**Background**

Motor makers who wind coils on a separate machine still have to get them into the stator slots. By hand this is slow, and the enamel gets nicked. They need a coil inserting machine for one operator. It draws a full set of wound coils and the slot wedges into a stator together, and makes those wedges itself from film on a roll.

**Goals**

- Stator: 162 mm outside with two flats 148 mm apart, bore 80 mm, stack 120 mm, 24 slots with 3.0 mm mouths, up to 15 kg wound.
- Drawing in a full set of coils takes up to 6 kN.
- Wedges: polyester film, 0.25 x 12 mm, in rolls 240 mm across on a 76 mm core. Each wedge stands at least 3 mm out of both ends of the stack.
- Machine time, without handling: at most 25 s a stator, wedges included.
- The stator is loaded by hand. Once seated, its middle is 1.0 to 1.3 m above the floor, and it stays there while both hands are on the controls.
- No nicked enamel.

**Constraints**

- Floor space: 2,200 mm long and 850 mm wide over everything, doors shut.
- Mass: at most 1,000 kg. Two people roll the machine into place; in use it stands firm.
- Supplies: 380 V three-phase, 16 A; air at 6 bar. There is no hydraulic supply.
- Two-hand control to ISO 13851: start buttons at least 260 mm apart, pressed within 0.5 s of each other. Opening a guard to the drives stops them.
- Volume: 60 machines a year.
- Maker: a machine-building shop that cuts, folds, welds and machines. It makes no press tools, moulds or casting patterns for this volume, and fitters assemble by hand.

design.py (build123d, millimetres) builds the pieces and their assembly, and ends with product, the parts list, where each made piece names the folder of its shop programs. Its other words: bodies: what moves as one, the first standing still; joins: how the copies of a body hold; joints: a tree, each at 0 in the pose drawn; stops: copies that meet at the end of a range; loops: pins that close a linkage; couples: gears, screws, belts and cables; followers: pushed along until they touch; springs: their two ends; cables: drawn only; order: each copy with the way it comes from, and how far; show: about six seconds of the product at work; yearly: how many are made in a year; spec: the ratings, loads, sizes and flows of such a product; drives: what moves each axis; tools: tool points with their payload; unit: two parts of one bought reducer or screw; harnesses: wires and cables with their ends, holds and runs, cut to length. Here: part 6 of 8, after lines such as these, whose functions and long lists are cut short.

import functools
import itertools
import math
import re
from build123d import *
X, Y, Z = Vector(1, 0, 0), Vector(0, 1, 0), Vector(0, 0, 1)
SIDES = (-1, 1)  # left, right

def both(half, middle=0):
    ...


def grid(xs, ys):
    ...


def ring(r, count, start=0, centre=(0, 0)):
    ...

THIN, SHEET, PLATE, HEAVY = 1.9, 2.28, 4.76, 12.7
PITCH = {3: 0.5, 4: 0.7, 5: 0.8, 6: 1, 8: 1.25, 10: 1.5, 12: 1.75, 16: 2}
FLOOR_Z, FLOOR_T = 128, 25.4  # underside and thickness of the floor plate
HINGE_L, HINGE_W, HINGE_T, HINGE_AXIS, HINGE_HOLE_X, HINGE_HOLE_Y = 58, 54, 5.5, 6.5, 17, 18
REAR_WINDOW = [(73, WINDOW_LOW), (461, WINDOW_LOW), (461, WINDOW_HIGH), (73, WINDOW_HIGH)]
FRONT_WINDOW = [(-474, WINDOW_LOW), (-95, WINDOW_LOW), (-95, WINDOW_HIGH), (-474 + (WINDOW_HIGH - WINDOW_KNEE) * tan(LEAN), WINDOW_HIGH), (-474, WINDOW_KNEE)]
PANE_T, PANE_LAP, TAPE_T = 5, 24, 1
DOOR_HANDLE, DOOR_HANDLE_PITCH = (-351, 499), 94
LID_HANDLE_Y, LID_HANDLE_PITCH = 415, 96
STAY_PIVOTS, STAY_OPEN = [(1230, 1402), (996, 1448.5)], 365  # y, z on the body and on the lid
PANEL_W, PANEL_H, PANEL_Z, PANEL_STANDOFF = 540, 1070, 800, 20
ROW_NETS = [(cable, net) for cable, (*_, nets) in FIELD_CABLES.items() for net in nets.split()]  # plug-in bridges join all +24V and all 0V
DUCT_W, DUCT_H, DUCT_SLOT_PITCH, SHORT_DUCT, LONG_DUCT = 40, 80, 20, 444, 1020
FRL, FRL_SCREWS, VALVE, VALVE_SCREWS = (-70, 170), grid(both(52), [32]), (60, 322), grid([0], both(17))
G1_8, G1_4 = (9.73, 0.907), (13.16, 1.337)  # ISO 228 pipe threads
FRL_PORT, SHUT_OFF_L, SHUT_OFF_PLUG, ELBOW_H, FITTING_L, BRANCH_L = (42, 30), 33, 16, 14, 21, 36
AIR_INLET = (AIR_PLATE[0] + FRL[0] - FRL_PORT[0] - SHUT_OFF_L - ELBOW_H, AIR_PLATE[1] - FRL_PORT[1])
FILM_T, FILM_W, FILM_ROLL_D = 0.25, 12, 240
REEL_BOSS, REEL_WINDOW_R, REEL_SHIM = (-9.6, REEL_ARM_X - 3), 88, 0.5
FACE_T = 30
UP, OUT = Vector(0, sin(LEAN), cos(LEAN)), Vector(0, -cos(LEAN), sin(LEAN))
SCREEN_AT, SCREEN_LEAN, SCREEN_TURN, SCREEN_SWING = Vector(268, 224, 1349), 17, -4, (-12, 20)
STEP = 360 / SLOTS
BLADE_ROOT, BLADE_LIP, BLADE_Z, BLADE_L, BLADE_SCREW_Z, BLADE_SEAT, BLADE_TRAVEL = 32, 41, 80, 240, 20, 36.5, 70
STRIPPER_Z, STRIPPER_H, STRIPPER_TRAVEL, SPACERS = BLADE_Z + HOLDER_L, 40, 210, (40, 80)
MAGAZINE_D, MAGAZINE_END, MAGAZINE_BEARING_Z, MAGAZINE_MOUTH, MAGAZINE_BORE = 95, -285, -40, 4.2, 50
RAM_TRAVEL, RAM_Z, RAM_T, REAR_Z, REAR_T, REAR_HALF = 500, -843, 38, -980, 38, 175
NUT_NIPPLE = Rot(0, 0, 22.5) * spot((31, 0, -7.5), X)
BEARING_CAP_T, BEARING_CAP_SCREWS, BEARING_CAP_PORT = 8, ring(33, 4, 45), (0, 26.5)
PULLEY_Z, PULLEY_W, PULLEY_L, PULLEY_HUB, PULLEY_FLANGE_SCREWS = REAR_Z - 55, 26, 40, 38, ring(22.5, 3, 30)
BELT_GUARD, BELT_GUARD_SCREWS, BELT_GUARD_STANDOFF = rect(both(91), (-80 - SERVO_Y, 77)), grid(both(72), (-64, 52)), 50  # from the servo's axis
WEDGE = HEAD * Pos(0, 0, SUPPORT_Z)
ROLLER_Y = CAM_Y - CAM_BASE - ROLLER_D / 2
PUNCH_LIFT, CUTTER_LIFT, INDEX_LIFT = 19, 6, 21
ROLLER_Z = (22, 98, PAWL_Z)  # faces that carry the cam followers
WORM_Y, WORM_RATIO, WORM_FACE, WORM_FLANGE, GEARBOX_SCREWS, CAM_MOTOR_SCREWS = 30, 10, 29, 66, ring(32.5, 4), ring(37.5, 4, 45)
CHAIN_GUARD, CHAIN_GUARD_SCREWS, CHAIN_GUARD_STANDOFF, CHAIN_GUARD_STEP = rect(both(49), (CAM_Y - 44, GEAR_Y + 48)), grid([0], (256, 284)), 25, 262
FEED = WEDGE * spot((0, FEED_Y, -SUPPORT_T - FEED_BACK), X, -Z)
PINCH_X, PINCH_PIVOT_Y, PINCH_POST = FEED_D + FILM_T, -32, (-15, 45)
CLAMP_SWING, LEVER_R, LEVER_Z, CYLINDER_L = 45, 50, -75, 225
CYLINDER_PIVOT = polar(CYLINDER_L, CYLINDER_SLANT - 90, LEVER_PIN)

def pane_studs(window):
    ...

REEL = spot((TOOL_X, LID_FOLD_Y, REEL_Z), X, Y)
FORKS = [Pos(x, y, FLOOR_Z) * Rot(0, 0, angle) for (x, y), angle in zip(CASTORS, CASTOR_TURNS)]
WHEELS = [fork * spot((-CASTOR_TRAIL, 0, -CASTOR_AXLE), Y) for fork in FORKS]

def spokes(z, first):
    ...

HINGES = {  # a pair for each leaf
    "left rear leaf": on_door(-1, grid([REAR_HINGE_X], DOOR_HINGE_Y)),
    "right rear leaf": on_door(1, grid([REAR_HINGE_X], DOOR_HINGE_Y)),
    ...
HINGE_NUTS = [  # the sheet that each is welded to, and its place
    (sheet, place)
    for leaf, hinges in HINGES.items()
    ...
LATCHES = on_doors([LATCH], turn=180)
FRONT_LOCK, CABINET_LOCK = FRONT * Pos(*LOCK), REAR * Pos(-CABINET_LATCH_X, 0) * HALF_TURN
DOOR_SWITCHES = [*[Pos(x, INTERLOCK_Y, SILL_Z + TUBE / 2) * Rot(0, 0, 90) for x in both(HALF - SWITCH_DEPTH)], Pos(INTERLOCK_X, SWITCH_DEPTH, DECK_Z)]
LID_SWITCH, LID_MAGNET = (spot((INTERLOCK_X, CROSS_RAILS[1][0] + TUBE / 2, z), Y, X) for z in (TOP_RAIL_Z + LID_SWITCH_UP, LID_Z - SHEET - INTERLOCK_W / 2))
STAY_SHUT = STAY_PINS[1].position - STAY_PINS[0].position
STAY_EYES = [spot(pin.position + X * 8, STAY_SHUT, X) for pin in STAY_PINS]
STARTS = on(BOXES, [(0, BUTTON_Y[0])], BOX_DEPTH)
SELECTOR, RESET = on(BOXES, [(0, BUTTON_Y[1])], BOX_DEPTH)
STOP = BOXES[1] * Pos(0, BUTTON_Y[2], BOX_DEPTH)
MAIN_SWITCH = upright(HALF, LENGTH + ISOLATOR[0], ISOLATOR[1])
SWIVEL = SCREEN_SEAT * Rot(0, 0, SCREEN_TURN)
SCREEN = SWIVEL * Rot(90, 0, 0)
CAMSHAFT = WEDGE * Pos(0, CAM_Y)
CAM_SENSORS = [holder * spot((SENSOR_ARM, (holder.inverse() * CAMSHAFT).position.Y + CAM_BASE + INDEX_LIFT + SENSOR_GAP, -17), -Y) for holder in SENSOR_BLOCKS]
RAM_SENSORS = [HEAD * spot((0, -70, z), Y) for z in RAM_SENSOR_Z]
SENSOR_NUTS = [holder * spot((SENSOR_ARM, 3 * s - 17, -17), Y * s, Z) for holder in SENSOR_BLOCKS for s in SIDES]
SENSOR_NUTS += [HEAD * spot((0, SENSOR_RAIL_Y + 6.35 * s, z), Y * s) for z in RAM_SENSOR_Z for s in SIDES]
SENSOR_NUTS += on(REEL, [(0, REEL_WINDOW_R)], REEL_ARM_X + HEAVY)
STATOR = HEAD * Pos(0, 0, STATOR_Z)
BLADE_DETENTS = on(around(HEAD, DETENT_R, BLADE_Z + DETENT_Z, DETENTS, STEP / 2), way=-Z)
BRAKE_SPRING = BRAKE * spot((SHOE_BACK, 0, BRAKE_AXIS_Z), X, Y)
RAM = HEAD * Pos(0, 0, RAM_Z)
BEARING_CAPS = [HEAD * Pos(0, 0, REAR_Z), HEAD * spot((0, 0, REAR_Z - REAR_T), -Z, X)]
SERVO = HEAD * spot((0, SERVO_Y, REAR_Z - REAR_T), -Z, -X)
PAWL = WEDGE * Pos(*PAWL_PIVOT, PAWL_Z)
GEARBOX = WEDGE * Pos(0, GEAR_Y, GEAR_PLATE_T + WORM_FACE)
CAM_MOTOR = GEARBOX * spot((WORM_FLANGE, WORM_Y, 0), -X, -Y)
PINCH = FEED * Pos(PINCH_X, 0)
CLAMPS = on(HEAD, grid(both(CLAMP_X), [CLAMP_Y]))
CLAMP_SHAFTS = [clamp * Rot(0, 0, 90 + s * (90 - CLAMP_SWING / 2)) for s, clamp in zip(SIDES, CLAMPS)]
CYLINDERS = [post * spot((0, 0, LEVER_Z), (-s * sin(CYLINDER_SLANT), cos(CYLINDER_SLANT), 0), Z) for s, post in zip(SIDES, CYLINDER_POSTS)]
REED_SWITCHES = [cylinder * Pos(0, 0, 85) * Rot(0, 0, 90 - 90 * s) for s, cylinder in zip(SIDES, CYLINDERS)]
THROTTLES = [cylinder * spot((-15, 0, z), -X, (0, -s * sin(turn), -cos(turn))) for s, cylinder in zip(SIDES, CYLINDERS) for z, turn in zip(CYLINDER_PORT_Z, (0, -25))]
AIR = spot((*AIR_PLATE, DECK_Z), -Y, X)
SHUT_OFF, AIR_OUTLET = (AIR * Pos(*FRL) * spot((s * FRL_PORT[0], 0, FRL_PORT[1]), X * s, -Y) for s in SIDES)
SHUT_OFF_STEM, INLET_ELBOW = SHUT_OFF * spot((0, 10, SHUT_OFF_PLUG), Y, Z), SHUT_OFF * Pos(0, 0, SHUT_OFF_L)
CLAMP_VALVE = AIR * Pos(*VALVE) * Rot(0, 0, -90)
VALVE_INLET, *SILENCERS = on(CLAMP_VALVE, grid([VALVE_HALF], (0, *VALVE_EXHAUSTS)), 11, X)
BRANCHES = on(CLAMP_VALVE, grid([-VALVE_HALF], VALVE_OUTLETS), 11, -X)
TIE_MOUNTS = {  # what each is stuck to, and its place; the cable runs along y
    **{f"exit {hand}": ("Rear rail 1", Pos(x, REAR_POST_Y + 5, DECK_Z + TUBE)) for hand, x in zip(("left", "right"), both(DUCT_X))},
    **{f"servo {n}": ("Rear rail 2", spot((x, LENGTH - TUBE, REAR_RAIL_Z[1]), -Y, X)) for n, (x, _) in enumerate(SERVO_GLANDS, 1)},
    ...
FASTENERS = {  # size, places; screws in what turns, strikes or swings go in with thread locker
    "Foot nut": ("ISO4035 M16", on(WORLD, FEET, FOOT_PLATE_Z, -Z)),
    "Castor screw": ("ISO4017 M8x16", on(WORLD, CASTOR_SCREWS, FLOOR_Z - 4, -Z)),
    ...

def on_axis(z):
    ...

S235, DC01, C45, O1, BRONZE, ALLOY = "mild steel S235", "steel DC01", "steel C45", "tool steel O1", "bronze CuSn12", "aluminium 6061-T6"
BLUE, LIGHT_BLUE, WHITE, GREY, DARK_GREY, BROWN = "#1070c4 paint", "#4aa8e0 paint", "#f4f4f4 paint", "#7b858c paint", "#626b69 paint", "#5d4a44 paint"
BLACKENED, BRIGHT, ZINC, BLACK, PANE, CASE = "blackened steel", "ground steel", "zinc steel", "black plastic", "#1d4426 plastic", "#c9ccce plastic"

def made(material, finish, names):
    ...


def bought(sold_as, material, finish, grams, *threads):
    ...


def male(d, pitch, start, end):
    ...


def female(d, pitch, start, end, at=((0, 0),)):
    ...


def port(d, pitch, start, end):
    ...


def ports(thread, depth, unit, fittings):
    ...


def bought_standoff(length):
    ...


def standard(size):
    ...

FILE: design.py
CASTOR = "swivel castor, top plate 84 x 100, 100 x 38 solid polyamide, 500 kg"
HINGE = "surface hinge 58 x 54, zinc die-cast, 2 screws a leaf"
WING_LATCH = "quarter-turn wing latch M22, tongue 42"
KEY_LOCK = "quarter-turn cam lock M22 with finger pull, tongue 42, 2 keys"
TOOL_LOCK = "quarter-turn cabinet lock M22, double-bit insert 3, tongue 42"
SWITCH = "rotary isolator switch 22 mm, 3 poles, 20 A, lockable"
TOWER = "light tower 46 mm, 3 tiers, 24 V 4 W, on a pole"
START_BUTTON = "mushroom push button 22 mm, head 30, momentary"
RESET_BUTTON = "push button 22 mm, raised, momentary"
STOP_BUTTON = "emergency stop button 22 mm, head 40, latching"
MODE_SWITCH = "selector switch 22 mm, 2 positions"
TOUCH = "HMI touch panel 7 inch, cut-out 192 x 138, 24 V 10 W"
PLUNGER = "press-in ball plunger 6 x 7, ball 5, steel, 19 to 26 N"
WORK = "wound stator 160 x 80 x 120, 24 slots"
THRUST_BEARING = "axial ball bearing 51110, bore 50, outside 70, height 14"
TAPER_BEARING = "taper roller bearing 30304, 20 x 52 x 16"
BALL_SCREW = "ball screw 25 x 10 with flanged nut, thread 670, machined end"
SERVO_MOTOR = "servo motor 130, 1.5 kW, 7.16 N m, 2000 rpm, 380 V, with brake and encoder"
WORM_BOX = "worm gearbox 030, ratio 10, bore 14, IEC 63 B14 input"
IEC_MOTOR = "three-phase motor IEC 63 B14, 0.18 kW, 4 poles, 380 V"
STEPPER_MOTOR = "stepper motor NEMA 23 x 76, 1.9 N m, 2.8 A, shaft 8"
LID_STAY = "gas strut lid stay, stroke 150, 365 between 8 mm eyes, 250 N"
SHUT_OFF_VALVE = "venting plug cock G1/4, male to female, lockable handle"
AIR_CYLINDER = "air cylinder ISO 6432, 25 x 40, double-acting, magnetic, with clevis"

PIECES = {
    **made(S235, BLUE, "Floor plate, Front post, Rear post, Side rail, Top rail, Cross rail, Rear rail, Slope bar, Foot plate, Side plate, Front plate"),
    **made(S235, BLUE, "Stand cheek, Air plate, Plug shelf, Reel arm, Front catch, Cable riser, Cable rail"),
    **made(DC01, BLUE, "Left rear leaf, Left front leaf, Right rear leaf, Right front leaf, Front door"),
    **made(DC01, WHITE, "Front lid, Rear lid, Tray, Tray cheek, Cabinet shell, Cabinet left side, Cabinet right side, Hinge jamb, Latch jamb, Cabinet door"),
    **made(S235, WHITE, "Lid bar, Upright ledge, Cross ledge, Stay lug"),
    **made(DC01, LIGHT_BLUE, "Left button box, Right button box, Left box cheek, Right box cheek, Screen box, Screen cover"),
    **made(S235, LIGHT_BLUE, "Screen floor"),
    **made(DC01, "yellow paint", "Belt guard, Chain guard"),
    **made(S235, "yellow paint", "Side screen"),
    **made("galvanised steel DX51D", ZINC, "Device panel, Reel disc, Bearing retainer, Pulley flange"),
    **made("acrylic", PANE, "Rear pane, Front pane, Small cover, Large cover"),
    **made("rubber NBR", "#2f9a5c plastic", "Tray mat"),
    **made("aluminium 5052-H32", WHITE, "Nameplate"),
    **made(ALLOY, "aluminium", "Left box base, Right box base, Sensor block, Cable saddle, Film chute, Feed bracket, Feed foot, Reel hub, Screw pulley, Servo pulley, Alignment plug"),
    **made(S235, ZINC, "Door catch, Catch plate, Sensor rail"),
    **made(S235, GREY, "Faceplate, Faceplate rest"),
    **made(S235, DARK_GREY, "Clamp arm"),
    **made(S235, BLACKENED, "Support plate, Ram plate, Rear plate, Motor plate, Gear plate, Cam bracket, Brake block, Pinch lever, Screen post, Screen plate"),
    **made(S235, BRIGHT, "Hollow shaft"),
    **made(C45, GREY, "Mounting plate, Left jaw, Right jaw"),
    **made(C45, BROWN, "Clamp sleeve"),
    **made(C45, BLACKENED, "Tool base, Tool housing, Tie post, Bearing cap, Ratchet wheel, Sprocket, Clamp keeper, Clamp lever, Cylinder post"),
    **made(C45, BLACKENED, "Setting pin, Short spring post, Feed spring post, Long spring post, Rod cap, Feed roller, Screen pivot"),
    **made(C45, BRIGHT, "Blade holder, Stop ring, Long spacer, Short spacer, Stripper rod, Magazine, Wedge pusher, Pusher base"),
    **made(C45, "hardened steel", "Clamp shaft"),
    **made(C45, BRIGHT, "Camshaft, Gear shaft, Seal sleeve, Thrust collar"),
    **made("alloy steel 42CrMo4", BLACKENED, "Tool nose"),
    **made("alloy steel 42CrMo4", "hardened steel", "Punch bar, Cutter bar, Pawl bar"),
    **made("cast iron GJL-300", "cast iron", "Slide cheek"),
    **made(O1, BRIGHT, "Wedge guide, Blade, Die plate, Film guide, Punch, Cutter, Pawl, Cutter cam, Stroke cam, Index cam"),
    **made(C45, "chrome", "Guide shaft"),
    **made(BRONZE, "bronze", "Stripper, Shaft nose, Magazine coupling, Magazine bush, Keeper ring, Gib, Front bush, Thrust bush"),
    **made("acetal (POM)", "white plastic", "Brake shoe"),
    "Levelling foot": bought("levelling foot M16 x 75, base 105", "cast iron", "black paint", 950, male(16, 2, 42, 104)),
    "Castor plate": bought(CASTOR, "zinc steel", ZINC, 360),
    "Castor fork": bought(CASTOR, "zinc steel", ZINC, 450),
    "Castor wheel": bought(CASTOR, "PA6", BLACK, 300),
    "Pane stud": bought("projection weld screw M5 x 12, head 12", S235, ZINC, 2.5, male(5, 0.8, TAPE_T, TAPE_T + 12)),
    "Rear tape": bought("self-adhesive foam tape 5 x 1.5, 2.2 m", "foam", "black rubber", 2),
    "Front tape": bought("self-adhesive foam tape 5 x 1.5, 1.9 m", "foam", "black rubber", 2),
    "Pane nut": bought("flange nut M5, DIN 6923", "zinc steel", ZINC, 2, female(5, 0.8, 0, 5)),
    "Hinge fixed leaf": bought(HINGE, "zinc die-cast", "chrome", 65),
    "Hinge moving leaf": bought(HINGE, "zinc die-cast", "chrome", 55),
    "Hinge nut": bought("hexagon weld nut M5, DIN 929", S235, ZINC, 1.7, female(5, 0.8, -0.7, 4)),
    "Door handle": bought("bridge handle 94, M5", "zinc die-cast", "#8f979b plastic", 130, female(5, 0.8, 0, 11, ring(DOOR_HANDLE_PITCH / 2, 2))),
    "Lid handle": bought("bridge handle 96, M5", "PA6-GF30", BLACK, 60, female(5, 0.8, 0, 11, ring(LID_HANDLE_PITCH / 2, 2))),
    "Latch housing": bought(WING_LATCH, "zinc die-cast", "chrome", 45, male(22, 1.5, 0, -18)),
    "Latch nut": bought(WING_LATCH, "zinc steel", ZINC, 9, female(22, 1.5, -SHEET, -SHEET - 5)),
    "Latch wing": bought(WING_LATCH, "zinc die-cast", "chrome", 45),
    "Latch tongue": bought(WING_LATCH, "zinc steel", ZINC, 28),
    "Lock housing": bought(KEY_LOCK, "zinc die-cast", "chrome", 140, male(22, 1.5, 0, -18)),
    "Lock nut": bought(KEY_LOCK, "zinc steel", ZINC, 9, female(22, 1.5, -SHEET, -SHEET - 5)),

    "Lock key": bought(KEY_LOCK, "brass C360", "nickel", 35),
    "Lock tongue": bought(KEY_LOCK, "zinc steel", ZINC, 28),
    "Cabinet lock housing": bought(TOOL_LOCK, "zinc die-cast", "chrome", 45, male(22, 1.5, 0, -18)),
    "Cabinet lock nut": bought(TOOL_LOCK, "zinc steel", ZINC, 9, female(22, 1.5, -SHEET, -SHEET - 5)),
    "Cabinet lock insert": bought(TOOL_LOCK, "zinc die-cast", "chrome", 22),
    "Cabinet lock tongue": bought(TOOL_LOCK, "zinc steel", ZINC, 28),
    "Filter fan": bought("cabinet filter fan 135, cut-out 113, 24 V 6 W", "ABS", "#20302c plastic", 380),
    "Outlet filter": bought("cabinet outlet filter 135, cut-out 113", "ABS", "#20302c plastic", 130),
    "Isolator body": bought(SWITCH, "PA6", "yellow plastic", 14, male(22, 1.5, 0, -13)),
    "Isolator knob": bought(SWITCH, "PA6", "red plastic", 20),
    "Isolator contacts": bought(SWITCH, "PA6", CASE, 70),
    "Lamp stand": bought(TOWER, "ABS", "white plastic", 170),
    "Green lens": bought(TOWER, "PC", "#1fae7a plastic", 40),
    "Amber lens": bought(TOWER, "PC", "#f0c020 plastic", 40),
    "Red lens": bought(TOWER, "PC", "#e0282a plastic", 40),
    "Panel standoff": bought_standoff(PANEL_STANDOFF),
    "Belt guard standoff": bought_standoff(BELT_GUARD_STANDOFF),
    "Chain guard standoff": bought_standoff(CHAIN_GUARD_STANDOFF),
    "DIN rail": bought("DIN rail 35 x 7.5 x 440, EN 60715", "zinc steel", ZINC, 150),
    "Short duct": bought(f"slotted wire duct {DUCT_W} x {DUCT_H} x {SHORT_DUCT}", "PVC", "grey plastic", 135),
    "Long duct": bought(f"slotted wire duct {DUCT_W} x {DUCT_H} x {LONG_DUCT}", "PVC", "grey plastic", 270),
    "Short duct cover": bought(f"snap-on duct cover 40 x {SHORT_DUCT}", "PVC", "grey plastic", 40),
    "Long duct cover": bought(f"snap-on duct cover 40 x {LONG_DUCT}", "PVC", "grey plastic", 92),
    "Door seal": bought("self-adhesive sponge sealing strip 12 x 3, 3.5 m", "foam", "black rubber", 16),
    "Cable bush": bought("insulating bush with collar, hole 15, bore 13, 16 long", "PA6", "black plastic", 1),
    "Grommet": bought("open rubber grommet, hole 40, bore 32, sheet 2.3", "rubber EPDM", "black rubber", 8),
    "Tie mount": bought("self-adhesive cable tie mount 28 x 28", "PA6", "white plastic", 2.5),
    "Earth stud": bought("earthing weld stud M5 x 12 with collar", S235, "copper", 7, male(5, 0.8, 6, 18)),
    "Earth nut": bought("serrated flange nut M5, DIN 6923", "zinc steel", ZINC, 2, female(5, 0.8, 0, 5)),
    "Stay tube": bought(LID_STAY, S235, "black paint", 115),
    "Stay rod": bought(LID_STAY, C45, "chrome", 55),
    "End stop": bought("DIN rail end clamp 9", "PA6", CASE, 12),
    "Main breaker": bought("DIN rail circuit breaker, 3 poles, C16, 380 V", "PA6", CASE, 310),
    "Control breaker": bought("DIN rail circuit breaker, 2 poles, C4, 380 V", "PA6", CASE, 204),
    "Branch breaker": bought("DIN rail circuit breaker, 1 pole, C4, 24 V DC", "PA6", CASE, 100),
    "Contactor": bought("DIN rail contactor 4 kW, coil 24 V", "PA6", CASE, 480),
    "Power supply": bought("DIN rail power supply 380 V to 24 V 10 A", ALLOY, "aluminium", 1000),
    "Safety relay": bought("DIN rail safety relay, 2 channels, 24 V", "PA6", "yellow plastic", 190),
    "Two-hand relay": bought("DIN rail two-hand control relay, 24 V", "PA6", "yellow plastic", 190),
    "Controller": bought("DIN rail PLC, 16 inputs, 16 outputs, 2 pulse axes, 24 V", "ABS", CASE, 650),
    "Terminal row": bought(f"DIN rail terminal strip, {len(ROW_NETS)} x 2.5 mm2, with two plug-in bridges", "PA6", "grey plastic", 480),
    "Earth terminals": bought("earth terminal strip, 8 x 4 mm2, rail-mounted", "PA6", "#9fc03a plastic", 136),
    "Servo drive": bought("servo drive 1.5 kW, 380 V, 5.4 A, with safe torque off", "ABS", BLACK, 2000),
    "Inverter": bought("frequency inverter 0.4 kW, 380 V", "ABS", BLACK, 1300),
    "Stepper drive": bought("stepper drive 24 V, 4.2 A", "ABS", BLACK, 280),
    "Air service unit": bought("air filter, regulator and lubricator G1/4, with gauge and bracket", "aluminium A380", CASE, 620, ports(G1_4, 13, AIR * Pos(*FRL), [SHUT_OFF, AIR_OUTLET])),
    "Clamp valve": bought("solenoid valve 5/2, G1/8, 24 V 3 W", "aluminium A380", "aluminium", 220, ports(G1_8, 8, CLAMP_VALVE, [VALVE_INLET, *SILENCERS, *BRANCHES])),
    "Shut-off body": bought(SHUT_OFF_VALVE, "brass CW617N", "nickel", 70, male(*G1_4, 0, -9), female(*G1_4, SHUT_OFF_L, SHUT_OFF_L - 9)),
    "Shut-off handle": bought(SHUT_OFF_VALVE, "brass CW617N", "red paint", 32),
    **dict.fromkeys(("Inlet elbow", "Shop air elbow"), bought("elbow connector G1/4 for 8 mm hose, push-in", "brass C360", "nickel", 24, male(*G1_4, 0, -6))),
    "Floor fitting": bought("straight connector G1/4 for 8 mm hose, push-in", "brass C360", "nickel", 22, male(*G1_4, 0, -6)),
    "Outlet fitting": bought("straight connector G1/4 for 6 mm hose, push-in", "brass C360", "nickel", 20, male(*G1_4, 0, -6)),
    "Supply fitting": bought("straight connector G1/8 for 6 mm hose, push-in", "brass C360", "nickel", 14, male(*G1_8, 0, -6)),
    "Branch fitting": bought("swivelling Y connector G1/8 for two 6 mm hoses, push-in", "PBT-GF30", BLACK, 16, male(*G1_8, 0, -6)),
    "Silencer": bought("exhaust silencer G1/8", "sintered bronze", "bronze", 10, male(*G1_8, 0, -6)),
    "Throttle": bought("swivelling one-way exhaust throttle G1/8 for 6 mm hose, push-in", "brass C360", "nickel", 22, male(*G1_8, 0, -6)),
    "Reed switch": bought("reed switch 24 V with snap clip for 25 mm cylinders", "PA6", BLACK, 6),
    "Proximity sensor": bought("inductive sensor M12 x 1, range 4, 24 V", "brass C360", "nickel", 30, male(12, 1, 0, -50)),
    "Sensor nut": bought("lock nut M12 x 1 for sensors", "brass C360", "nickel", 4, female(12, 1, 0, 4)),
    "Interlock switch": bought("coded magnetic door switch 36 x 26 x 13, 2 contacts, 24 V", "PBT-GF30", "red plastic", 20),
    "Interlock magnet": bought("coded actuating magnet 36 x 26 x 13", "PBT-GF30", "red plastic", 18),
    **dict.fromkeys(("Power gland", "Encoder gland"), bought("cable gland M20 x 1.5 for cable 6 to 12", "PA6", "grey plastic", 11, male(20, 1.5, 0, -9))),
    **dict.fromkeys(("Left box gland", "Right box gland"), bought("cable gland M16 x 1.5 for cable 5 to 10", "PA6", "grey plastic", 7, male(16, 1.5, 0, -9))),
    "Gland nut": bought("lock nut M20 x 1.5 for cable glands", "PA6", "grey plastic", 2, female(20, 1.5, 0, -6)),
    "Start body": bought(START_BUTTON, "zinc die-cast", "chrome", 25, male(22, 1.5, 0, -13)),
    "Start button": bought(START_BUTTON, "PC", "#35c48e plastic", 10),
    "Reset body": bought(RESET_BUTTON, "zinc die-cast", "chrome", 25, male(22, 1.5, 0, -13)),
    "Reset button": bought(RESET_BUTTON, "PC", "#35c46a plastic", 4),
    "Stop body": bought(STOP_BUTTON, "zinc die-cast", "chrome", 25, male(22, 1.5, 0, -13)),
    "Stop button": bought(STOP_BUTTON, "PC", "#ee4a38 plastic", 14),
    "Selector body": bought(MODE_SWITCH, "zinc die-cast", "chrome", 25, male(22, 1.5, 0, -13)),
    "Selector knob": bought(MODE_SWITCH, "PC", BLACK, 6),
    "Switch nut": bought("panel nut M22 x 1.5", "PA6", BLACK, 3, female(22, 1.5, 0, -6)),
    "Contact block": bought("clip-on contact block for 22 mm buttons, 1 NO", "PA6", CASE, 30),
    "Start contact block": bought("clip-on contact block for 22 mm buttons, 1 NO and 1 NC", "PA6", CASE, 30),
    "Stop contact block": bought("clip-on contact block for 22 mm buttons, 2 NC, positive opening", "PA6", CASE, 30),
    "Screen lever": bought("clamping lever M6 x 16", "zinc die-cast", "black paint", 36, male(6, 1, 0, 16)),
    "Touch panel": bought(TOUCH, "ABS", "#34383c plastic", 747),
    "Touch clamp": bought("mounting clamp for touch panels, M4", "PA6", BLACK, 2, female(4, 0.7, -22, -12, [(6, 0)])),
    "Touch glass": bought(TOUCH, "glass", "#cfc8bf plastic", 53),
    "Blade plunger": bought(PLUNGER, "stainless steel 303", BRIGHT, 1),
    "Blade plunger ball": bought(PLUNGER, "bearing steel 100Cr6", BRIGHT, 0.5),
    "Stator core": {**bought(WORK, "electrical steel M400-50A", "#59605f paint", 11000), "prop": True},
    "Stator cuffs": {**bought(WORK, "PET", "white plastic", 30), "prop": True},
    "Stator winding": {**bought(WORK, "copper", "#c2482a paint", 2600), "prop": True},
    "Magazine bearing inner": {"bought": "BEARING 6019"},
    "Magazine bearing outer": {"bought": "BEARING 6019"},
    "Cam bearing inner": {"bought": "BEARING 6004"},
    "Cam bearing outer": {"bought": "BEARING 6004"},
    "Thrust bearing shaft washer": bought(THRUST_BEARING, "bearing steel 100Cr6", BRIGHT, 100),
    "Thrust bearing seat washer": bought(THRUST_BEARING, "bearing steel 100Cr6", BRIGHT, 55),
    "Taper cup": bought(TAPER_BEARING, "bearing steel 100Cr6", BRIGHT, 65),
    "Taper cone": bought(TAPER_BEARING, "bearing steel 100Cr6", BRIGHT, 105),
    "Buffer collar": bought("slit clamping collar 30 x 54, with urethane buffer", C45, BLACKENED, 180, port(6, 1, [21, -1, -12.5], [21, -16, -12.5])),
    "Ball bush": bought("flanged linear ball bush LMF30, 30 x 45 x 64, sealed", "bearing steel 100Cr6", BRIGHT, 470),
    "Ball nut": bought(BALL_SCREW, "bearing steel 100Cr6", BRIGHT, 600, port(6, 1, NUT_NIPPLE.position, (NUT_NIPPLE * Pos(0, 0, -8)).position)),
    "Ball screw": bought(BALL_SCREW, "bearing steel 100Cr6", BRIGHT, 2600, male(20, 1, 2 - REAR_T - BEARING_CAP_T, PULLEY_Z - REAR_Z)),
    "Shaft seal": bought("rotary shaft seal 25 x 40 x 7, type A, nbr", "rubber", "black rubber", 11.8),
    "Screw lock nut": bought("bearing lock nut M20 x 1, self-locking", C45, BLACKENED, 28, female(20, 1, 0, -8)),
    "Servo case": bought(SERVO_MOTOR, "aluminium A380", "black paint", 7600),
    "Servo shaft": bought(SERVO_MOTOR, C45, BRIGHT, 520),
    "Timing belt": bought("timing belt HTD 720-8M-20", "rubber CR", "black rubber", 85),
    "Return spring": bought("compression spring 1.25 x 10, free length 75, 22 coils", "spring steel", ZINC, 6),
    "Brake spring": bought("compression spring 2 x 12, free length 26.5, 7.5 coils, ends ground", "spring steel", ZINC, 6),
    "Pawl spring": bought("extension spring 1.2 x 10, free length 50, with hooks", "spring steel", ZINC, 8),
    "Pinch spring": bought("extension spring 1 x 7, free length 34, with hooks", "spring steel", ZINC, 3),
    "Cam follower": bought("stud cam follower KR22, M10 x 1", "bearing steel 100Cr6", BRIGHT, 44, male(10, 1, 0, -11)),
    "Roller chain": bought("roller chain 08B-1, 40 links", C45, BLACKENED, 350),
    "Gearbox case": bought(WORM_BOX, "aluminium A380", "aluminium", 720, female(6, 1, -WORM_FACE, 13 - WORM_FACE, GEARBOX_SCREWS)),
    "Gearbox wheel": bought(WORM_BOX, BRONZE, BRIGHT, 150),
    "Gearbox worm": bought(WORM_BOX, C45, BRIGHT, 144),
    "Pulley key": bought("round-ended key 5 x 5 x 32, DIN 6885", C45, BRIGHT, 6),
    "Gear key": bought("round-ended key 5 x 5 x 40, DIN 6885", C45, BRIGHT, 8),
    "Lever key": bought("round-ended key 8 x 7 x 20, DIN 6885", C45, BRIGHT, 8),
    "Lever washer": bought("large washer 13 x 37 x 3, DIN 9021", "zinc steel", ZINC, 22),
    "Reel drag washer": {"bought": "NYLON M16"},
    "Reel shim": bought("shim ring 17 x 24 x 0.5, DIN 988", "spring steel", BRIGHT, 0.9),
    "Reel wave washer": {**bought("wave spring washer 17 x 24 x 0.25, for 17 mm shaft, 30 N", "spring steel", BRIGHT, 0.4), "flexible": True},
    "Gear shaft washer": bought("large washer 5.3 x 20 x 1.5", "zinc steel", ZINC, 3),
    "Cam motor case": bought(IEC_MOTOR, "aluminium A380", "grey paint", 3900, female(5, 0.8, 0, -10, CAM_MOTOR_SCREWS)),
    "Cam motor shaft": bought(IEC_MOTOR, C45, BRIGHT, 387),
    "Stepper case": bought(STEPPER_MOTOR, S235, "black paint", 1020),
    "Stepper shaft": bought(STEPPER_MOTOR, C45, BRIGHT, 30),
    "Pinch roller": bought("urethane-covered roller 30 x 16, bore 8", "PA6", "#d8a030 plastic", 16),
    "Film roll": {**bought(f"roll of polyester wedge film {FILM_T} x {FILM_W}", "PET", "white plastic", 680), "prop": True},
    "Film strip": {**bought(f"polyester wedge film {FILM_T} x {FILM_W}", "PET", "white plastic", 3), "prop": True, "flexible": True},
    "Cylinder barrel": bought(AIR_CYLINDER, ALLOY, "aluminium", 210, ports(G1_8, 7, CYLINDERS[0], THROTTLES[:2])),
    "Cylinder rod": bought(AIR_CYLINDER, C45, "chrome", 150),
    **{name: standard(size) for name, (size, _) in FASTENERS.items()},
}
PIECES["Reel arm"]["threads"] = female(12, 1, 0, HEAVY, [(0, REEL_WINDOW_R)]) + female(12, PITCH[12], 0, HEAVY)
PIECES["Cylinder post"]["threads"] = male(12, PITCH[12], 4, 16)
PIECES["Floor plate"]["threads"] = female(*G1_4, 0, FLOOR_T, [AIR_INLET])
PIECES["Faceplate"]["threads"] = female(12, PITCH[12], -FACE_T, 19 - FACE_T, grid(both(CYLINDER_PIVOT[0]), [CYLINDER_PIVOT[1]]))


def copies(names):
    """Copy names: "Post 2-4, Bar 3" gives Post-2 to Post-4 and Bar-3; a bare name gives its only copy, or all of a fastener's."""
    found = []
    for item in names.split(", "):
        name, first, last = re.fullmatch(r"(.+?)(?: (\d+)(?:-(\d+))?)?", item).groups()
        count = len(FASTENERS[name][1]) if name in FASTENERS else 1
        found += [f"{name}-{k}" for k in range(int(first or 1), int(last or first or count) + 1)]
    return found


def share(name, k, count):
    """The copies that go to the k-th of several like units."""
    return f"{name} {k * count + 1}-{(k + 1) * count}"


def way(place, local=Z):
    """A direction of that place, in the machine's frame."""
    return (place * Pos(local)).position - place.position


# ======== Bodies and joints

HANDS = ("left", "right")
CONTACT_BLOCKS = ["Start contact block 1", "Contact block 1", "Start contact block 2", "Contact block 2", "Stop contact block"]  # of each button
LEAVES = list(HINGES)
REAR_STUDS, FRONT_STUDS = len(pane_studs(REAR_WINDOW)), len(pane_studs(FRONT_WINDOW))


def fixed_leaves(leaf):
    return share("Hinge fixed leaf", LEAVES.index(leaf), 2), share("Hinge screw", LEAVES.index(leaf), 4)


def moving_leaves(leaf):
    return share("Hinge moving leaf", LEAVES.index(leaf), 2), share("Leaf screw", LEAVES.index(leaf), 4)


def nuts_on(sheet):
    return ", ".join(f"Hinge nut {n}" for n, (other, _) in enumerate(HINGE_NUTS, 1) if other == sheet)


def hung(leaf, names):
    return ", ".join([names, *moving_leaves(leaf), nuts_on(leaf.capitalize())])


def studs(name, k, front):
    first = 2 * REAR_STUDS + k * FRONT_STUDS if front else k * REAR_STUDS
    return f"{name} {first + 1}-{first + (FRONT_STUDS if front else REAR_STUDS)}"


BODIES, JOINTS = {"frame": ["Floor plate-1"]}, []


def moves(name, names, kind, carrier, place, axis=Z, span=None, **more):
    """A body, and the joint of the same name by which it moves on its carrier."""
    BODIES[name] = copies(names)
    JOINTS.append({"name": name, "type": kind, "on": carrier, "moves": name, "at": place.position, "axis": way(place, axis), **({"range": span} if span else {}), **more})


def swings(leaf, names, carrier, angle, **more):
    moves(leaf, hung(leaf, names), "hinge", carrier, HINGES[leaf][0] * Pos(0, 0, HINGE_AXIS), Y, [0, angle], holds_by="hand", **more)


moves("ram", "Ram plate, Ball bush 1-2, Ball bush screw, Ball nut, Ball nut screw, Ball nut nipple, Keeper ring, Keeper screw, Thrust bearing seat washer", "slide", "frame", RAM, Z, [0, RAM_TRAVEL])
moves("ball screw", "Ball screw, Taper cone 1-2, Seal sleeve, Screw lock nut, Pulley key, Screw pulley, Pulley screw 1", "hinge", "frame", on_axis(REAR_Z))
moves("servo", "Servo shaft, Servo pulley, Pulley screw 2, Pulley flange 1-2, Pulley flange screw", "hinge", "frame", SERVO, -Z)
moves("magazine", "Magazine, Magazine coupling, Coupling screw, Magazine bearing inner, Ratchet wheel, Ratchet screw", "hinge", "frame", WEDGE, -Z, holds_by=copies("Brake shoe, Magazine"))
moves("pushers", "Pusher base, Wedge pusher 1-24, Hollow shaft, Shaft nose, Thrust bearing shaft washer", "slide", "magazine", on_axis(MAGAZINE_END), Z, [0, RAM_TRAVEL])
moves("stripper", "Stripper, Stripper screw, Long spacer, Short spacer, Stripper rod, Rod cap, Rod cap screw", "slide", "frame", on_axis(STRIPPER_Z), Z, [0, STRIPPER_TRAVEL])
BLADE_PACK = "Blade holder, Blade 1-24, Blade screw, Stop ring, Stop ring screw, Blade plunger 1-4"  # the stripper carries it along by the ball detents
moves("blades", BLADE_PACK, "slide", "frame", on_axis(BLADE_Z), Z, [0, BLADE_TRAVEL], holds_by=copies("Blade plunger ball 1, Long spacer"))  # all four balls hold
moves("brake shoe", "Brake shoe", "slide", "frame", BRAKE_SPRING, Z, [0, 0.5])
moves("camshaft", "Camshaft, Cutter cam, Stroke cam, Index cam, Cam pin, Cam bearing inner 1-2, Sprocket 1, Sprocket pin 1", "hinge", "frame", CAMSHAFT)
moves("gear shaft", "Gear shaft, Gear key, Gearbox wheel, Gear shaft washer, Gear shaft screw, Sprocket 2, Sprocket pin 2", "hinge", "frame", GEARBOX)
moves("cam motor", "Cam motor shaft, Gearbox worm", "hinge", "frame", CAM_MOTOR)
moves("cutter", "Cutter bar, Cutter, Cutter screw, Cam follower 1", "slide", "frame", WEDGE * Pos(0, ROLLER_Y, ROLLER_Z[0]), -Y, [0, CUTTER_LIFT])
moves("punch", "Punch bar, Punch, Punch screw, Cam follower 2", "slide", "frame", WEDGE * Pos(0, ROLLER_Y, ROLLER_Z[1]), -Y, [0, PUNCH_LIFT])
moves("pawl bar", "Pawl bar, Pawl pivot, Pawl stop, Cam follower 3", "slide", "frame", WEDGE * Pos(0, ROLLER_Y, ROLLER_Z[2]), -Y, [0, INDEX_LIFT])
moves("pawl", "Pawl, Short spring post 1", "hinge", "pawl bar", PAWL, Z, [0, 20])
moves("film feed", "Stepper shaft, Feed roller, Roller screw", "hinge", "frame", FEED, -Z)
moves("pinch lever", "Pinch lever, Pinch axle, Feed spring post", "hinge", "frame", PINCH * Pos(0, PINCH_PIVOT_Y, 12), -Z, [0, 8])
moves("pinch roller", "Pinch roller", "hinge", "pinch lever", PINCH)
moves("reel", "Reel hub, Reel disc 1-2, Reel screw, Reel shim, Film roll", "hinge", "frame", REEL, holds_by=copies("Reel wave washer, Reel shim"))
moves("stator", "Stator core, Stator cuffs, Stator winding", "slide", "frame", STATOR, Z, [0, 150], comes_out=True, holds_by="hand", after={f"{hand} clamp": CLAMP_SWING for hand in HANDS})
moves("screen", "Screen box, Screen floor, Screen cover, Screen cover screw, Screen lever, Touch panel, Touch glass, Touch clamp 1-4, Touch clamp screw", "hinge", "frame", SWIVEL, Z, [end - SCREEN_TURN for end in SCREEN_SWING], holds_by=copies("Screen lever, Screen plate"))
moves("reset", "Reset button", "slide", "frame", RESET, -Z, [0, 5], holds_by=copies("Reset button, Reset body"))
moves("stop", "Stop button", "slide", "frame", STOP, -Z, [0, 5], holds_by=copies("Stop button, Stop body"))
moves("selector", "Selector knob", "hinge", "frame", SELECTOR, -Z, [0, 90], holds_by=copies("Selector knob, Selector body"))
moves("isolator", "Isolator knob", "hinge", "frame", MAIN_SWITCH, Z, [0, 90], holds_by=copies("Isolator knob, Isolator body"))
swings("front door", "Front door, Nameplate, Nameplate screw, Lock housing, Lock nut, Interlock magnet 3, Magnet screw 5-6", "frame", 180, after={"lock": 90})
moves("lock", "Lock key, Lock tongue", "hinge", "front door", FRONT_LOCK, Z, [0, 90], holds_by=copies("Lock key, Lock housing"))
swings("cabinet door", "Cabinet door, Cabinet lock housing, Cabinet lock nut, Earth stud 4, Earth nut 4", "frame", 180, after={"cabinet latch": 90})
moves("cabinet latch", "Cabinet lock insert, Cabinet lock tongue", "hinge", "cabinet door", CABINET_LOCK, Z, [0, 90], holds_by=copies("Cabinet lock insert, Cabinet lock housing"))
swings("rear lid", ", ".join(["Rear lid, Stay lug, Stay pivot 2", *fixed_leaves("front lid")]), "frame", 100)  # the gas strut holds it open
moves("stay", "Stay rod", "hinge", "frame", STAY_EYES[0], X)
moves("stay tube", "Stay tube", "slide", "stay", STAY_EYES[1], Z, [0, STAY_OPEN - STAY_SHUT.length])
moves("shut-off", "Shut-off handle", "hinge", "frame", SHUT_OFF_STEM, -Z, [0, 90], holds_by=copies("Shut-off handle, Shut-off body"))
swings("front lid", "Front lid, Lid handle, Lid handle screw, Interlock magnet 4", "rear lid", 175)
for k, (s, hand) in enumerate(zip(SIDES, HANDS)):
    n, side = k + 1, hand.title()
    rear_leaf = [f"{side} rear leaf, Rear pane {n}, Rear tape {n}", studs("Pane stud", k, False), studs("Pane nut", k, False), *fixed_leaves(f"{hand} front leaf")]
    front_leaf = [f"{side} front leaf, Front pane {n}, Front tape {n}, Door handle {n}, Latch housing {n}, Latch nut {n}", studs("Pane stud", k, True), studs("Pane nut", k, True), share("Door handle screw", k, 2)]
    front_leaf += [f"Interlock magnet {n}", share("Magnet screw", k, 2)]
    swings(f"{hand} rear leaf", ", ".join(rear_leaf), "frame", 175, after={f"{hand} latch": 90})
    swings(f"{hand} front leaf", ", ".join(front_leaf), f"{hand} rear leaf", 176, after={f"{hand} latch": 90})
    moves(f"{hand} latch", f"Latch wing {n}, Latch tongue {n}", "hinge", f"{hand} front leaf", LATCHES[k], Z * s, [0, 90], holds_by=copies(f"Latch wing {n}, Latch housing {n}"))
    moves(f"{hand} start", f"Start button {n}", "slide", "frame", STARTS[k], -Z, [0, 5], holds_by=copies(f"Start button {n}, Start body {n}"))
    arm = [f"Clamp shaft {n}, Thrust collar {n}, Clamp lever {n}, Lever key {n}, Lever washer {n}, Lever screw {n}, Clamp arm {n}, {side} jaw", share("Arm screw", k, 2), share("Jaw screw", k, 2)]
    moves(f"{hand} clamp", ", ".join(arm), "hinge", "frame", CLAMPS[k], Z * s, [0, CLAMP_SWING])
    moves(f"{hand} cylinder", f"Cylinder barrel {n}, Reed switch {n}, {share('Throttle', k, 2)}", "hinge", "frame", CYLINDERS[k], X)
    moves(f"{hand} piston", f"Cylinder rod {n}, Clevis pin {n}, Clevis nut {n}", "slide", f"{hand} cylinder", CYLINDERS[k], -Z, [0, 40])
for n, detent in enumerate(BLADE_DETENTS, 1):
    moves(f"blade ball {n}", f"Blade plunger ball {n}", "slide", "blades", detent, -Z, [0, 1.2])
for n, (fork, wheel) in enumerate(zip(FORKS, WHEELS), 1):
    moves(f"castor {n}", f"Castor fork {n}", "hinge", "frame", fork)
    moves(f"wheel {n}", f"Castor wheel {n}", "hinge", f"castor {n}", wheel)


def joined(how, *pairs):
    """Joins copy to copy, or several copies to one."""
    return [[a, b, how] for first, second in pairs for a, b in zip(copies(first), itertools.cycle(copies(second)))]


JOINS = [  # the corner seams within each folded door, lid and box are welded too
    *joined("weld", ("Front post 1-2, Rear post 1-2, Side rail 1, Side rail 3, Rear rail 1, Side plate 1-2, Front plate, Stand cheek 1-2, Air plate", "Floor plate")),
    *joined("weld", ("Side rail 1-2, Cross rail 1, Slope bar 1, Foot plate 1, Side plate 1, Front plate", "Front post 1"), ("Side rail 1-2, Top rail 1, Rear rail 1-3, Foot plate 2, Side plate 1", "Rear post 1")),
    *joined("weld", ("Side rail 3-4, Cross rail 1, Slope bar 2, Foot plate 3, Side plate 2, Front plate, Front catch", "Front post 2"), ("Side rail 3-4, Top rail 2, Rear rail 1-3, Foot plate 4, Side plate 2", "Rear post 2")),
    *joined("weld", ("Slope bar 1, Cross rail 2-3, Side plate 1", "Top rail 1"), ("Slope bar 2, Cross rail 2-3, Side plate 2", "Top rail 2"), ("Slope bar 1-2", "Side plate 1-2"), ("Reel arm", "Cross rail 3")),
    *[[f"{hand.title()} {end} leaf-1", stud, "weld"] for k, hand in enumerate(HANDS) for front, end in enumerate(("rear", "front")) for stud in copies(studs("Pane stud", k, front))],
    *joined("weld", ("Tray cheek 1-2", "Tray"), ("Cabinet left side, Cabinet right side, Hinge jamb, Latch jamb", "Cabinet shell"), ("Hinge jamb", "Cabinet left side"), ("Cabinet right side", "Latch jamb")),
    *joined("weld", ("Cross ledge 1-2", "Cabinet shell"), ("Cross ledge 1-2, Latch jamb", "Upright ledge 1"), ("Cross ledge 1-2, Hinge jamb", "Upright ledge 2")),
    *joined("weld", ("Left box cheek 1-2", "Left button box"), ("Right box cheek 1-2", "Right button box"), ("Screen plate", "Screen post"), ("Screen floor", "Screen box")),
    *joined("weld", ("Cable riser 1-2", "Floor plate"), ("Cable riser 1-2, Cable rail", "Cross rail 2"), ("Cross rail 3, Rear rail 3", "Cable rail"), ("Stay lug", "Rear lid")),
    *joined("weld", ("Earth stud 1-4", "Rear rail 3, Cabinet shell, Cabinet left side, Cabinet door"), ("Plug shelf", "Air plate")),
    *joined("weld", *[(f"Hinge nut {n}", sheet) for n, (sheet, _) in enumerate(HINGE_NUTS, 1)]),
    *joined("rests", ("Alignment plug", "Plug shelf")),
    *joined("snap", ("Short duct cover 1-5", "Short duct 1-5"), ("Long duct cover 1-4", "Long duct 1-4"), ("Reed switch 1-2", "Cylinder barrel 1-2")),
    *joined("glue", ("Door seal", "Upright ledge 1-2, Cross ledge 1-2"), *[(f"Tie mount {n}", base) for n, (base, _) in enumerate(TIE_MOUNTS.values(), 1)]),
    *joined("braze", ("Wedge pusher 1-24, Hollow shaft", "Pusher base"), ("Shaft nose", "Hollow shaft")),
    *joined("press", ("Screen pivot", "Screen plate"), ("Cable bush", "Screen pivot"), ("Faceplate dowel", "Slope bar 1-2"), ("Housing dowel", "Tool base"), ("Blade plunger 1-4", "Blade holder")),
    *joined("press", ("Magazine bearing outer", "Mounting plate"), ("Magazine bearing inner", "Magazine"), ("Magazine bush, Cam bearing outer 1", "Support plate"), ("Cam bearing inner 1-2", "Camshaft")),
    *joined("press", ("Cam bearing outer 2, Long spring post", "Cam bracket"), ("Short spring post 1-2", "Pawl, Feed bracket"), ("Feed spring post", "Pinch lever")),
    *joined("press", ("Thrust bearing shaft washer", "Pusher base"), ("Taper cup 1-2", "Rear plate"), ("Taper cone 1-2", "Ball screw"), ("Shaft seal 1-2", "Bearing cap 1-2")),
    *joined("press", ("Cam pin, Sprocket pin 1", "Camshaft"), ("Sprocket pin 2", "Gear shaft"), ("Pawl stop", "Pawl bar")),  # spring pins, drawn as their holes close them
    *joined("press", ("Front bush 1-2, Thrust bush 1-2", "Clamp sleeve 1-2"), ("Cheek dowel", "Slide cheek 1-2"), ("Clamp stop", "Clamp keeper 1-2")),
    *joined("clamp", ("Clamp arm 1-2", "Clamp shaft 1-2"), ("Buffer collar 1-4", "Guide shaft 1-2"), *[(share("End stop", k, 2), f"DIN rail {k + 1}") for k in range(3)]),
    *joined("clamp", (", ".join(CONTACT_BLOCKS), "Start body 1, Selector body, Start body 2, Reset body, Stop body")),  # they clip on
    *joined("glue", ("Tray mat", "Tray"), ("Interlock magnet 4", "Front lid"), ("Touch glass", "Touch panel"), ("Rear tape 1-2", "Left rear leaf, Right rear leaf"), ("Front tape 1-2", "Left front leaf, Right front leaf")),
]

# ======== Order of assembly


def put(names, come=None, travel=80, **more):
    items = [names] if names.startswith("@") else copies(names)
    return [{"put": items, **({"from": come, "travel": travel} if come is not None else {}), **more}]


def one_by_one(names, come, travel=80):
    return [{"put": [copy], "from": come, "travel": travel} for copy in copies(names)]


def fasten(names, travel=0):
    """Each fastener comes in along its own axis; those of a kind that point alike go in one step."""
    steps = {}
    for copy in copies(names):
        name, number = copy.rsplit("-", 1)
        size, places = FASTENERS[name]
        come = way(places[int(number) - 1])
        step = steps.setdefault((name, *(round(v, 3) for v in come)), {"put": [], "from": come, "travel": travel or int(re.split("[xM]", size)[-1]) + 20})
        step["put"].append(copy)
    return list(steps.values())


def group(name, *steps):
    return [{"group": name, "steps": sum(steps, [])}]


def fit_sensor(n, sensor):
    nuts = [put(f"Sensor nut {k + 1}", way(SENSOR_NUTS[k])) for k in (2 * n - 2, 2 * n - 1)]
    return sum(nuts, put(f"Proximity sensor {n}", -way(sensor), 100))


def stick_on(*kinds, then=()):
    mounts = [(n, place) for n, (name, (_, place)) in enumerate(TIE_MOUNTS.items(), 1) if name.startswith(kinds)]
    return sum((put(f"Tie mount {n}", path=[way(place) * 30, *then]) for n, place in mounts), [])


def with_nuts(leaf):
    """A door or lid, and the weld nuts for its hinges."""
    return put(leaf.capitalize()) + put(nuts_on(leaf.capitalize()), -way(HINGES[leaf][0]))


def hinge_on(leaf):
    """Screws a leaf's hinges to it."""
    first = 2 * LEAVES.index(leaf)
    hinges = [put(f"Hinge fixed leaf {first + n}, Hinge moving leaf {first + n}", way(HINGES[leaf][0])) for n in (1, 2)]
    return sum(hinges, []) + fasten(moving_leaves(leaf)[1])


def hang(leaf):
    return put(f"@{leaf}", way(HINGES[leaf][0]), 120) + fasten(fixed_leaves(leaf)[1])


def side_door(k):
    n, hand, out = k + 1, HANDS[k], X * SIDES[k]
    steps = []
    for front, end in enumerate(("rear", "front")):
        leaf = f"{hand} {end} leaf"
        glazing = one_by_one(f"{end.title()} tape {n}, {end.title()} pane {n}", -out) + put(studs("Pane nut", k, front), -out)
        fittings = put(f"Door handle {n}", out) + fasten(share("Door handle screw", k, 2)) + put(f"Latch housing {n}, Latch wing {n}", out) + put(f"Latch nut {n}", -out)
        fittings += put(f"Interlock magnet {n}", -out) + put(share("Magnet screw", k, 2), path=[Z * 31, -out * 80])
        steps += group(leaf, with_nuts(leaf), put(studs("Pane stud", k, front), -out), fittings if front else [], glazing, hinge_on(leaf)) + hang(leaf)
    return steps


def button_station(k, buttons, first, last):
    side = HANDS[k].title()
    box = put(f"{side} button box") + put(f"{side} box cheek 1", -X) + put(f"{side} box cheek 2", X)
    switches = sum((put(button, OUT) for button in buttons), []) + put(f"Switch nut {first}-{last}", -OUT, 100) + put(", ".join(CONTACT_BLOCKS[first - 1 : last]), -OUT, 100)
    return group(f"{HANDS[k]} station", box, switches) + put(f"@{HANDS[k]} station", OUT, 100)


BODY_STEPS = [
    put("Floor plate"),
    put("Front post 1, Rear post 1", -X),
    put("Cross rail 1, Rear rail 1-3", X, 700),
    put("Front post 2, Rear post 2", X),
    put("Side rail 1-2, Top rail 1", -X),
    put("Side rail 3-4, Top rail 2", X),
    put("Cable riser 1-2", Z, 1400),
    put("Cross rail 2-3, Stand cheek 1-2, Air plate", Z, 1400),
    put("Slope bar 1-2, Front catch, Plug shelf", -Y, 500),
    put("Reel arm", X, 400),
    put("Cable rail", Y, 900),
    put("Earth stud 1", Y),
    put("Foot plate 1-4", -Z),
    put("Side plate 1", -X),
    put("Side plate 2", X),
    put("Front plate", -Y),
    *[group(f"foot {n}", put(f"Levelling foot {n}"), put(f"Foot nut {n}", Z)) + put(f"@foot {n}", -Z) for n in range(1, 5)],
    *[put(f"Castor plate {n}, Castor fork {n}, Castor wheel {n}", -Z, 150) for n in range(1, 5)],
    *[put(f"Castor screw {k + 1}", path=[-Z * 16.3, Y * SIDES[k % 2] * 45, -Z * 15, X * SIDES[k // 8] * 200]) for k in range(16)],
    group("air unit", put("Air service unit"), put("Shut-off body, Shut-off handle", -X), put("Inlet elbow", -X), put("Outlet fitting", X)),
    group("valve", put("Clamp valve"), put("Supply fitting, Silencer 1-2", -Z), put("Branch fitting 1-2", Z)),
    put("@air unit", -Y, 250),
    put("Floor fitting", path=[Z * 40, -Y * 250]),
    put("Shop air elbow", -Z),
    put("@valve", -Y, 250),
    put("Long duct 3-4", path=[Z * 100, Y * 1200]),
    fasten("Air unit screw, Valve screw, Duct screw 17-22"),
    stick_on("exit", "servo", "reel", "lid", "door", "valve", "ram"),
    *[put(f"Door catch {n}", path=[-X * 15 * s, Y * 150, X * 80 * s]) for n, s in enumerate(SIDES, 1)],
    put("Catch plate 1", -X),
    put("Catch plate 2", X),
    fasten("Catch screw"),
    *[
        put(names, path=[way(switch) * 31, out * 120])
        for k, (switch, out) in enumerate(zip([*DOOR_SWITCHES, LID_SWITCH], (-X, X, -Y, Z)))
        for names in (f"Interlock switch {k + 1}", share("Interlock screw", k, 2))
    ],
]

WEDGE_MAKER_STEPS = [
    put("Support plate"),
    put("Magazine bush", OUT),
    put("Cam bearing inner 1, Cam bearing outer 1", -OUT),
    group(
        "cam drive",
        put("Gearbox case, Gearbox wheel, Gearbox worm"),
        put("Cam motor case, Cam motor shaft", X),
        *[put(f"Cam motor screw {n}", path=[-X * 15, OUT * 3 * z]) for n, (_, z) in enumerate(CAM_MOTOR_SCREWS, 1)],
        put("Gear plate", -OUT),
        fasten("Gearbox screw"),
        group("gear shaft", put("Gear shaft"), put("Gear key", UP)),
        put("@gear shaft", -OUT, 100),
        put("Gear shaft washer", OUT),
        fasten("Gear shaft screw"),
    ),
    put("@cam drive", UP, 150),
    fasten("Gear plate screw"),
    group(
        "die set",
        put("Die plate"),
        put("Film guide", UP),
        put("Slide cheek 1-2", UP),
        fasten("Die screw, Cheek dowel, Cheek nipple"),
        put("Return spring 1-3", UP, 100),
        group("cutter", put("Cutter bar"), put("Cutter, Cam follower 1", OUT), fasten("Cutter screw")),
        group("punch", put("Punch bar"), put("Punch", X), fasten("Punch screw"), put("Cam follower 2", OUT, 100)),
        put("@punch", UP, 120),
        put("@cutter", UP, 120),
    ),
    put("@die set", OUT),
    fasten("Cheek screw"),
    group("camshaft", put("Camshaft"), one_by_one("Cutter cam, Stroke cam", OUT, 220), fasten("Cam pin 1-2")),
    put("@camshaft", path=[OUT * 60, -X * 250]),
    group("cam bracket", put("Cam bracket"), put("Cam bearing inner 2, Cam bearing outer 2", OUT), put("Long spring post", OUT)),
    put("@cam bracket", OUT),
    group("pawl bar", put("Pawl bar"), fasten("Pawl stop"), one_by_one("Cam follower 3, Pawl, Short spring post 1", OUT), fasten("Pawl pivot")),
    put("@pawl bar", OUT),
    put("Gib 1-2, Index cam", OUT),
    fasten("Gib screw, Cam pin 3"),
    put("Pawl spring", OUT),  # stretched and hooked on, as is the pinch spring
    one_by_one("Brake shoe, Brake block", OUT, 240),
    fasten("Brake block screw"),
    put("Sprocket 1-2", -OUT),
    fasten("Sprocket pin"),
    put("Roller chain", in_place="opened"),
    put("Chain guard standoff 1-2", -OUT),
    put("Chain guard", -OUT),
    fasten("Chain guard screw"),
    group("feed bracket", put("Feed foot"), put("Feed bracket", -X), fasten("Feed bracket screw"), put("Short spring post 2", X)),
    put("@feed bracket", -OUT, 150),
    put("Film chute", -OUT, 150),
    fasten("Feed screw"),
    put("Stepper case, Stepper shaft", X, 150),
    fasten("Stepper screw"),
    put("Feed roller", -X),
    fasten("Roller screw"),
    one_by_one("Pinch lever, Pinch roller", -X),
    fasten("Chute screw, Pinch pivot, Pinch axle, Eye bolt 1-2"),
    one_by_one("Feed spring post, Pinch spring", X),
    stick_on("stepper"),
    group("sensor rail", put("Sensor rail"), *[fit_sensor(n, sensor) for n, sensor in enumerate(RAM_SENSORS, 3)]),
    put("@sensor rail", -OUT, 150),
    put("Guide shaft 1-2", -OUT, 150),
    fasten("Front guide screw, Front sensor rail screw"),
    put("Buffer collar 3-4", -OUT, 720),
    fasten("Collar screw 3-4"),
]

SCREEN_UP, SCREEN_OUT = way(SWIVEL), way(SCREEN)
HEAD_STEPS = [
    put("Faceplate"),
    group("screen post", put("Screen post"), one_by_one("Screen plate, Screen pivot, Cable bush", SCREEN_UP)),
    put("@screen post", OUT),
    fasten("Screen post screw"),
    put("Setting pin, Small cover, Large cover", OUT),
    put("Cylinder post 1-2, Cable saddle, Left box gland, Right box gland", -OUT),
    stick_on("hose", "cam"),
    *[group(f"sensor {n}", put(f"Sensor block {n}"), fit_sensor(n, sensor)) + put(f"@sensor {n}", -OUT) for n, sensor in enumerate(CAM_SENSORS, 1)],
    fasten("Cover screw, Setting pin screw, Slot washer, Slot bolt"),
    put("Clamp sleeve 1-2", OUT, 100),
    put("Front bush 1-2", OUT),
    put("Thrust bush 1-2", -OUT, 100),
    put("Clamp shaft 1-2", -OUT, 580),
    put("Thrust collar 1-2", -OUT),
    put("Clamp keeper 1-2", -OUT),
    fasten("Sleeve screw, Clamp keeper screw, Clamp stop, Clamp nipple"),
    *[put(f"Lever key {n}", path=[way(shaft, Y) * 10, -OUT * 80]) for n, shaft in enumerate(CLAMP_SHAFTS, 1)],
    *[group(f"cylinder {n}", put(f"Cylinder barrel {n}, Cylinder rod {n}"), put(f"Clamp lever {n}", UP), fasten(f"Clevis pin {n}, Clevis nut {n}")) + put(f"@cylinder {n}", -OUT) for n in (1, 2)],
    put("Lever washer 1-2", -OUT),
    fasten("Lever screw, Cylinder pivot"),
    put("Throttle 1-4", -OUT),
    *[put(f"Reed switch {n}", path=[way(switch, Y) * 30, -OUT * 60]) for n, switch in enumerate(REED_SWITCHES, 1)],
    group(
        "magazine",
        put("Mounting plate"),
        put("Magazine bearing inner, Magazine bearing outer", -OUT),
        put("Bearing retainer", -OUT),
        fasten("Retainer screw"),
        put("Magazine", OUT, 300),
        one_by_one("Ratchet wheel, Magazine coupling", -OUT, 260),
        fasten("Ratchet screw, Coupling screw"),
    ),
    put("@magazine", OUT, 800),
    fasten("Mounting screw, Post stud"),
    put("Tie post 1-4", -OUT, 280),
    fasten("Post screw"),
    group("wedge maker", *WEDGE_MAKER_STEPS),
    put("@wedge maker", -OUT, 300),
    fasten("Support screw"),
    put("Brake spring", way(BRAKE_SPRING), 120),
    fasten("Brake screw, Brake nut"),
    group(
        "ram",
        put("Pusher base"),
        put("Wedge pusher 1-24, Hollow shaft", OUT),
        put("Shaft nose", OUT),
        group("stripper rod", put("Stripper rod"), put("Rod cap", -OUT), fasten("Rod cap screw")),
        put("@stripper rod", -OUT, 1050),
        put("Thrust bearing shaft washer, Thrust bearing seat washer", -OUT),
        put("Ram plate", -OUT),
        put("Keeper ring", OUT, 1050),
        put("Ball bush 1-2", -OUT),
        put("Ball nut, Ball screw", -OUT, 620),
        fasten("Keeper screw, Ball bush screw, Ball nut screw, Ball nut nipple"),
    ),
    put("@ram", -OUT, 1200),
    put("Buffer collar 1-2", -OUT, 200),
    *[group(f"bearing cap {n}", put(f"Bearing cap {n}"), put(f"Shaft seal {n}", way(cap))) for n, cap in enumerate(BEARING_CAPS, 1)],
    put("@bearing cap 1", -OUT, 120),
    put("Taper cone 1", -OUT, 120),
    group("rear plate", put("Rear plate"), put("Taper cup 1", OUT), put("Taper cup 2", -OUT)),  # the cups go in under the bench press
    put("@rear plate", -OUT, 120),
    put("Taper cone 2", -OUT, 100),
    put("@bearing cap 2", -OUT),
    one_by_one("Seal sleeve, Screw lock nut", -OUT),
    *[put(names, path=[OUT * 20, UP * side * 200]) for names, side in (("Bearing cap screw 1-2, Bearing nipple", 1), ("Bearing cap screw 3-4", -1))],
    fasten("Bearing cap screw 5-8, Grease plug, Eye bolt 3-4"),
    stick_on("rear plate"),
    group("servo", put("Motor plate"), put("Servo case, Servo shaft", OUT), fasten("Servo screw")),
    put("@servo", UP, 300),
    fasten("Collar screw 1-2, Rear guide screw, Rear sensor rail screw, Motor plate screw"),
    put("Pulley key", path=[UP * 10, -OUT * 80]),
    group("servo pulley", put("Servo pulley"), put("Pulley flange 1", OUT), put("Pulley flange 2", -OUT), fasten("Pulley flange screw")),
    put("@servo pulley", -OUT),
    put("Screw pulley", -OUT),
    fasten("Pulley screw"),
    put("Timing belt", in_place="wound"),  # endless; it is slipped on with the motor plate slack
    put("Belt guard standoff 1-4", -OUT),

    put("Belt guard", -OUT),
    fasten("Belt guard screw"),
]

TOOL_STEPS = [
    put("Blade holder"),
    *[put(f"Blade plunger {n}, Blade plunger ball {n}", -way(detent)) for n, detent in enumerate(BLADE_DETENTS, 1)],
    put("Blade 1-24", OUT, 100),
    put("Stop ring", -OUT),
    fasten("Blade screw, Stop ring screw"),
    *[put(f"Wedge guide {n}", way(guide, X)) for n, guide in enumerate(spokes(0, STEP / 2), 1)],
    put("Tool housing", -OUT, 120),
    put("Tool nose", OUT, 220),
    group("tool base", put("Tool base"), fasten("Housing dowel")),
    put("@tool base", -OUT),
    fasten("Nose screw"),
]
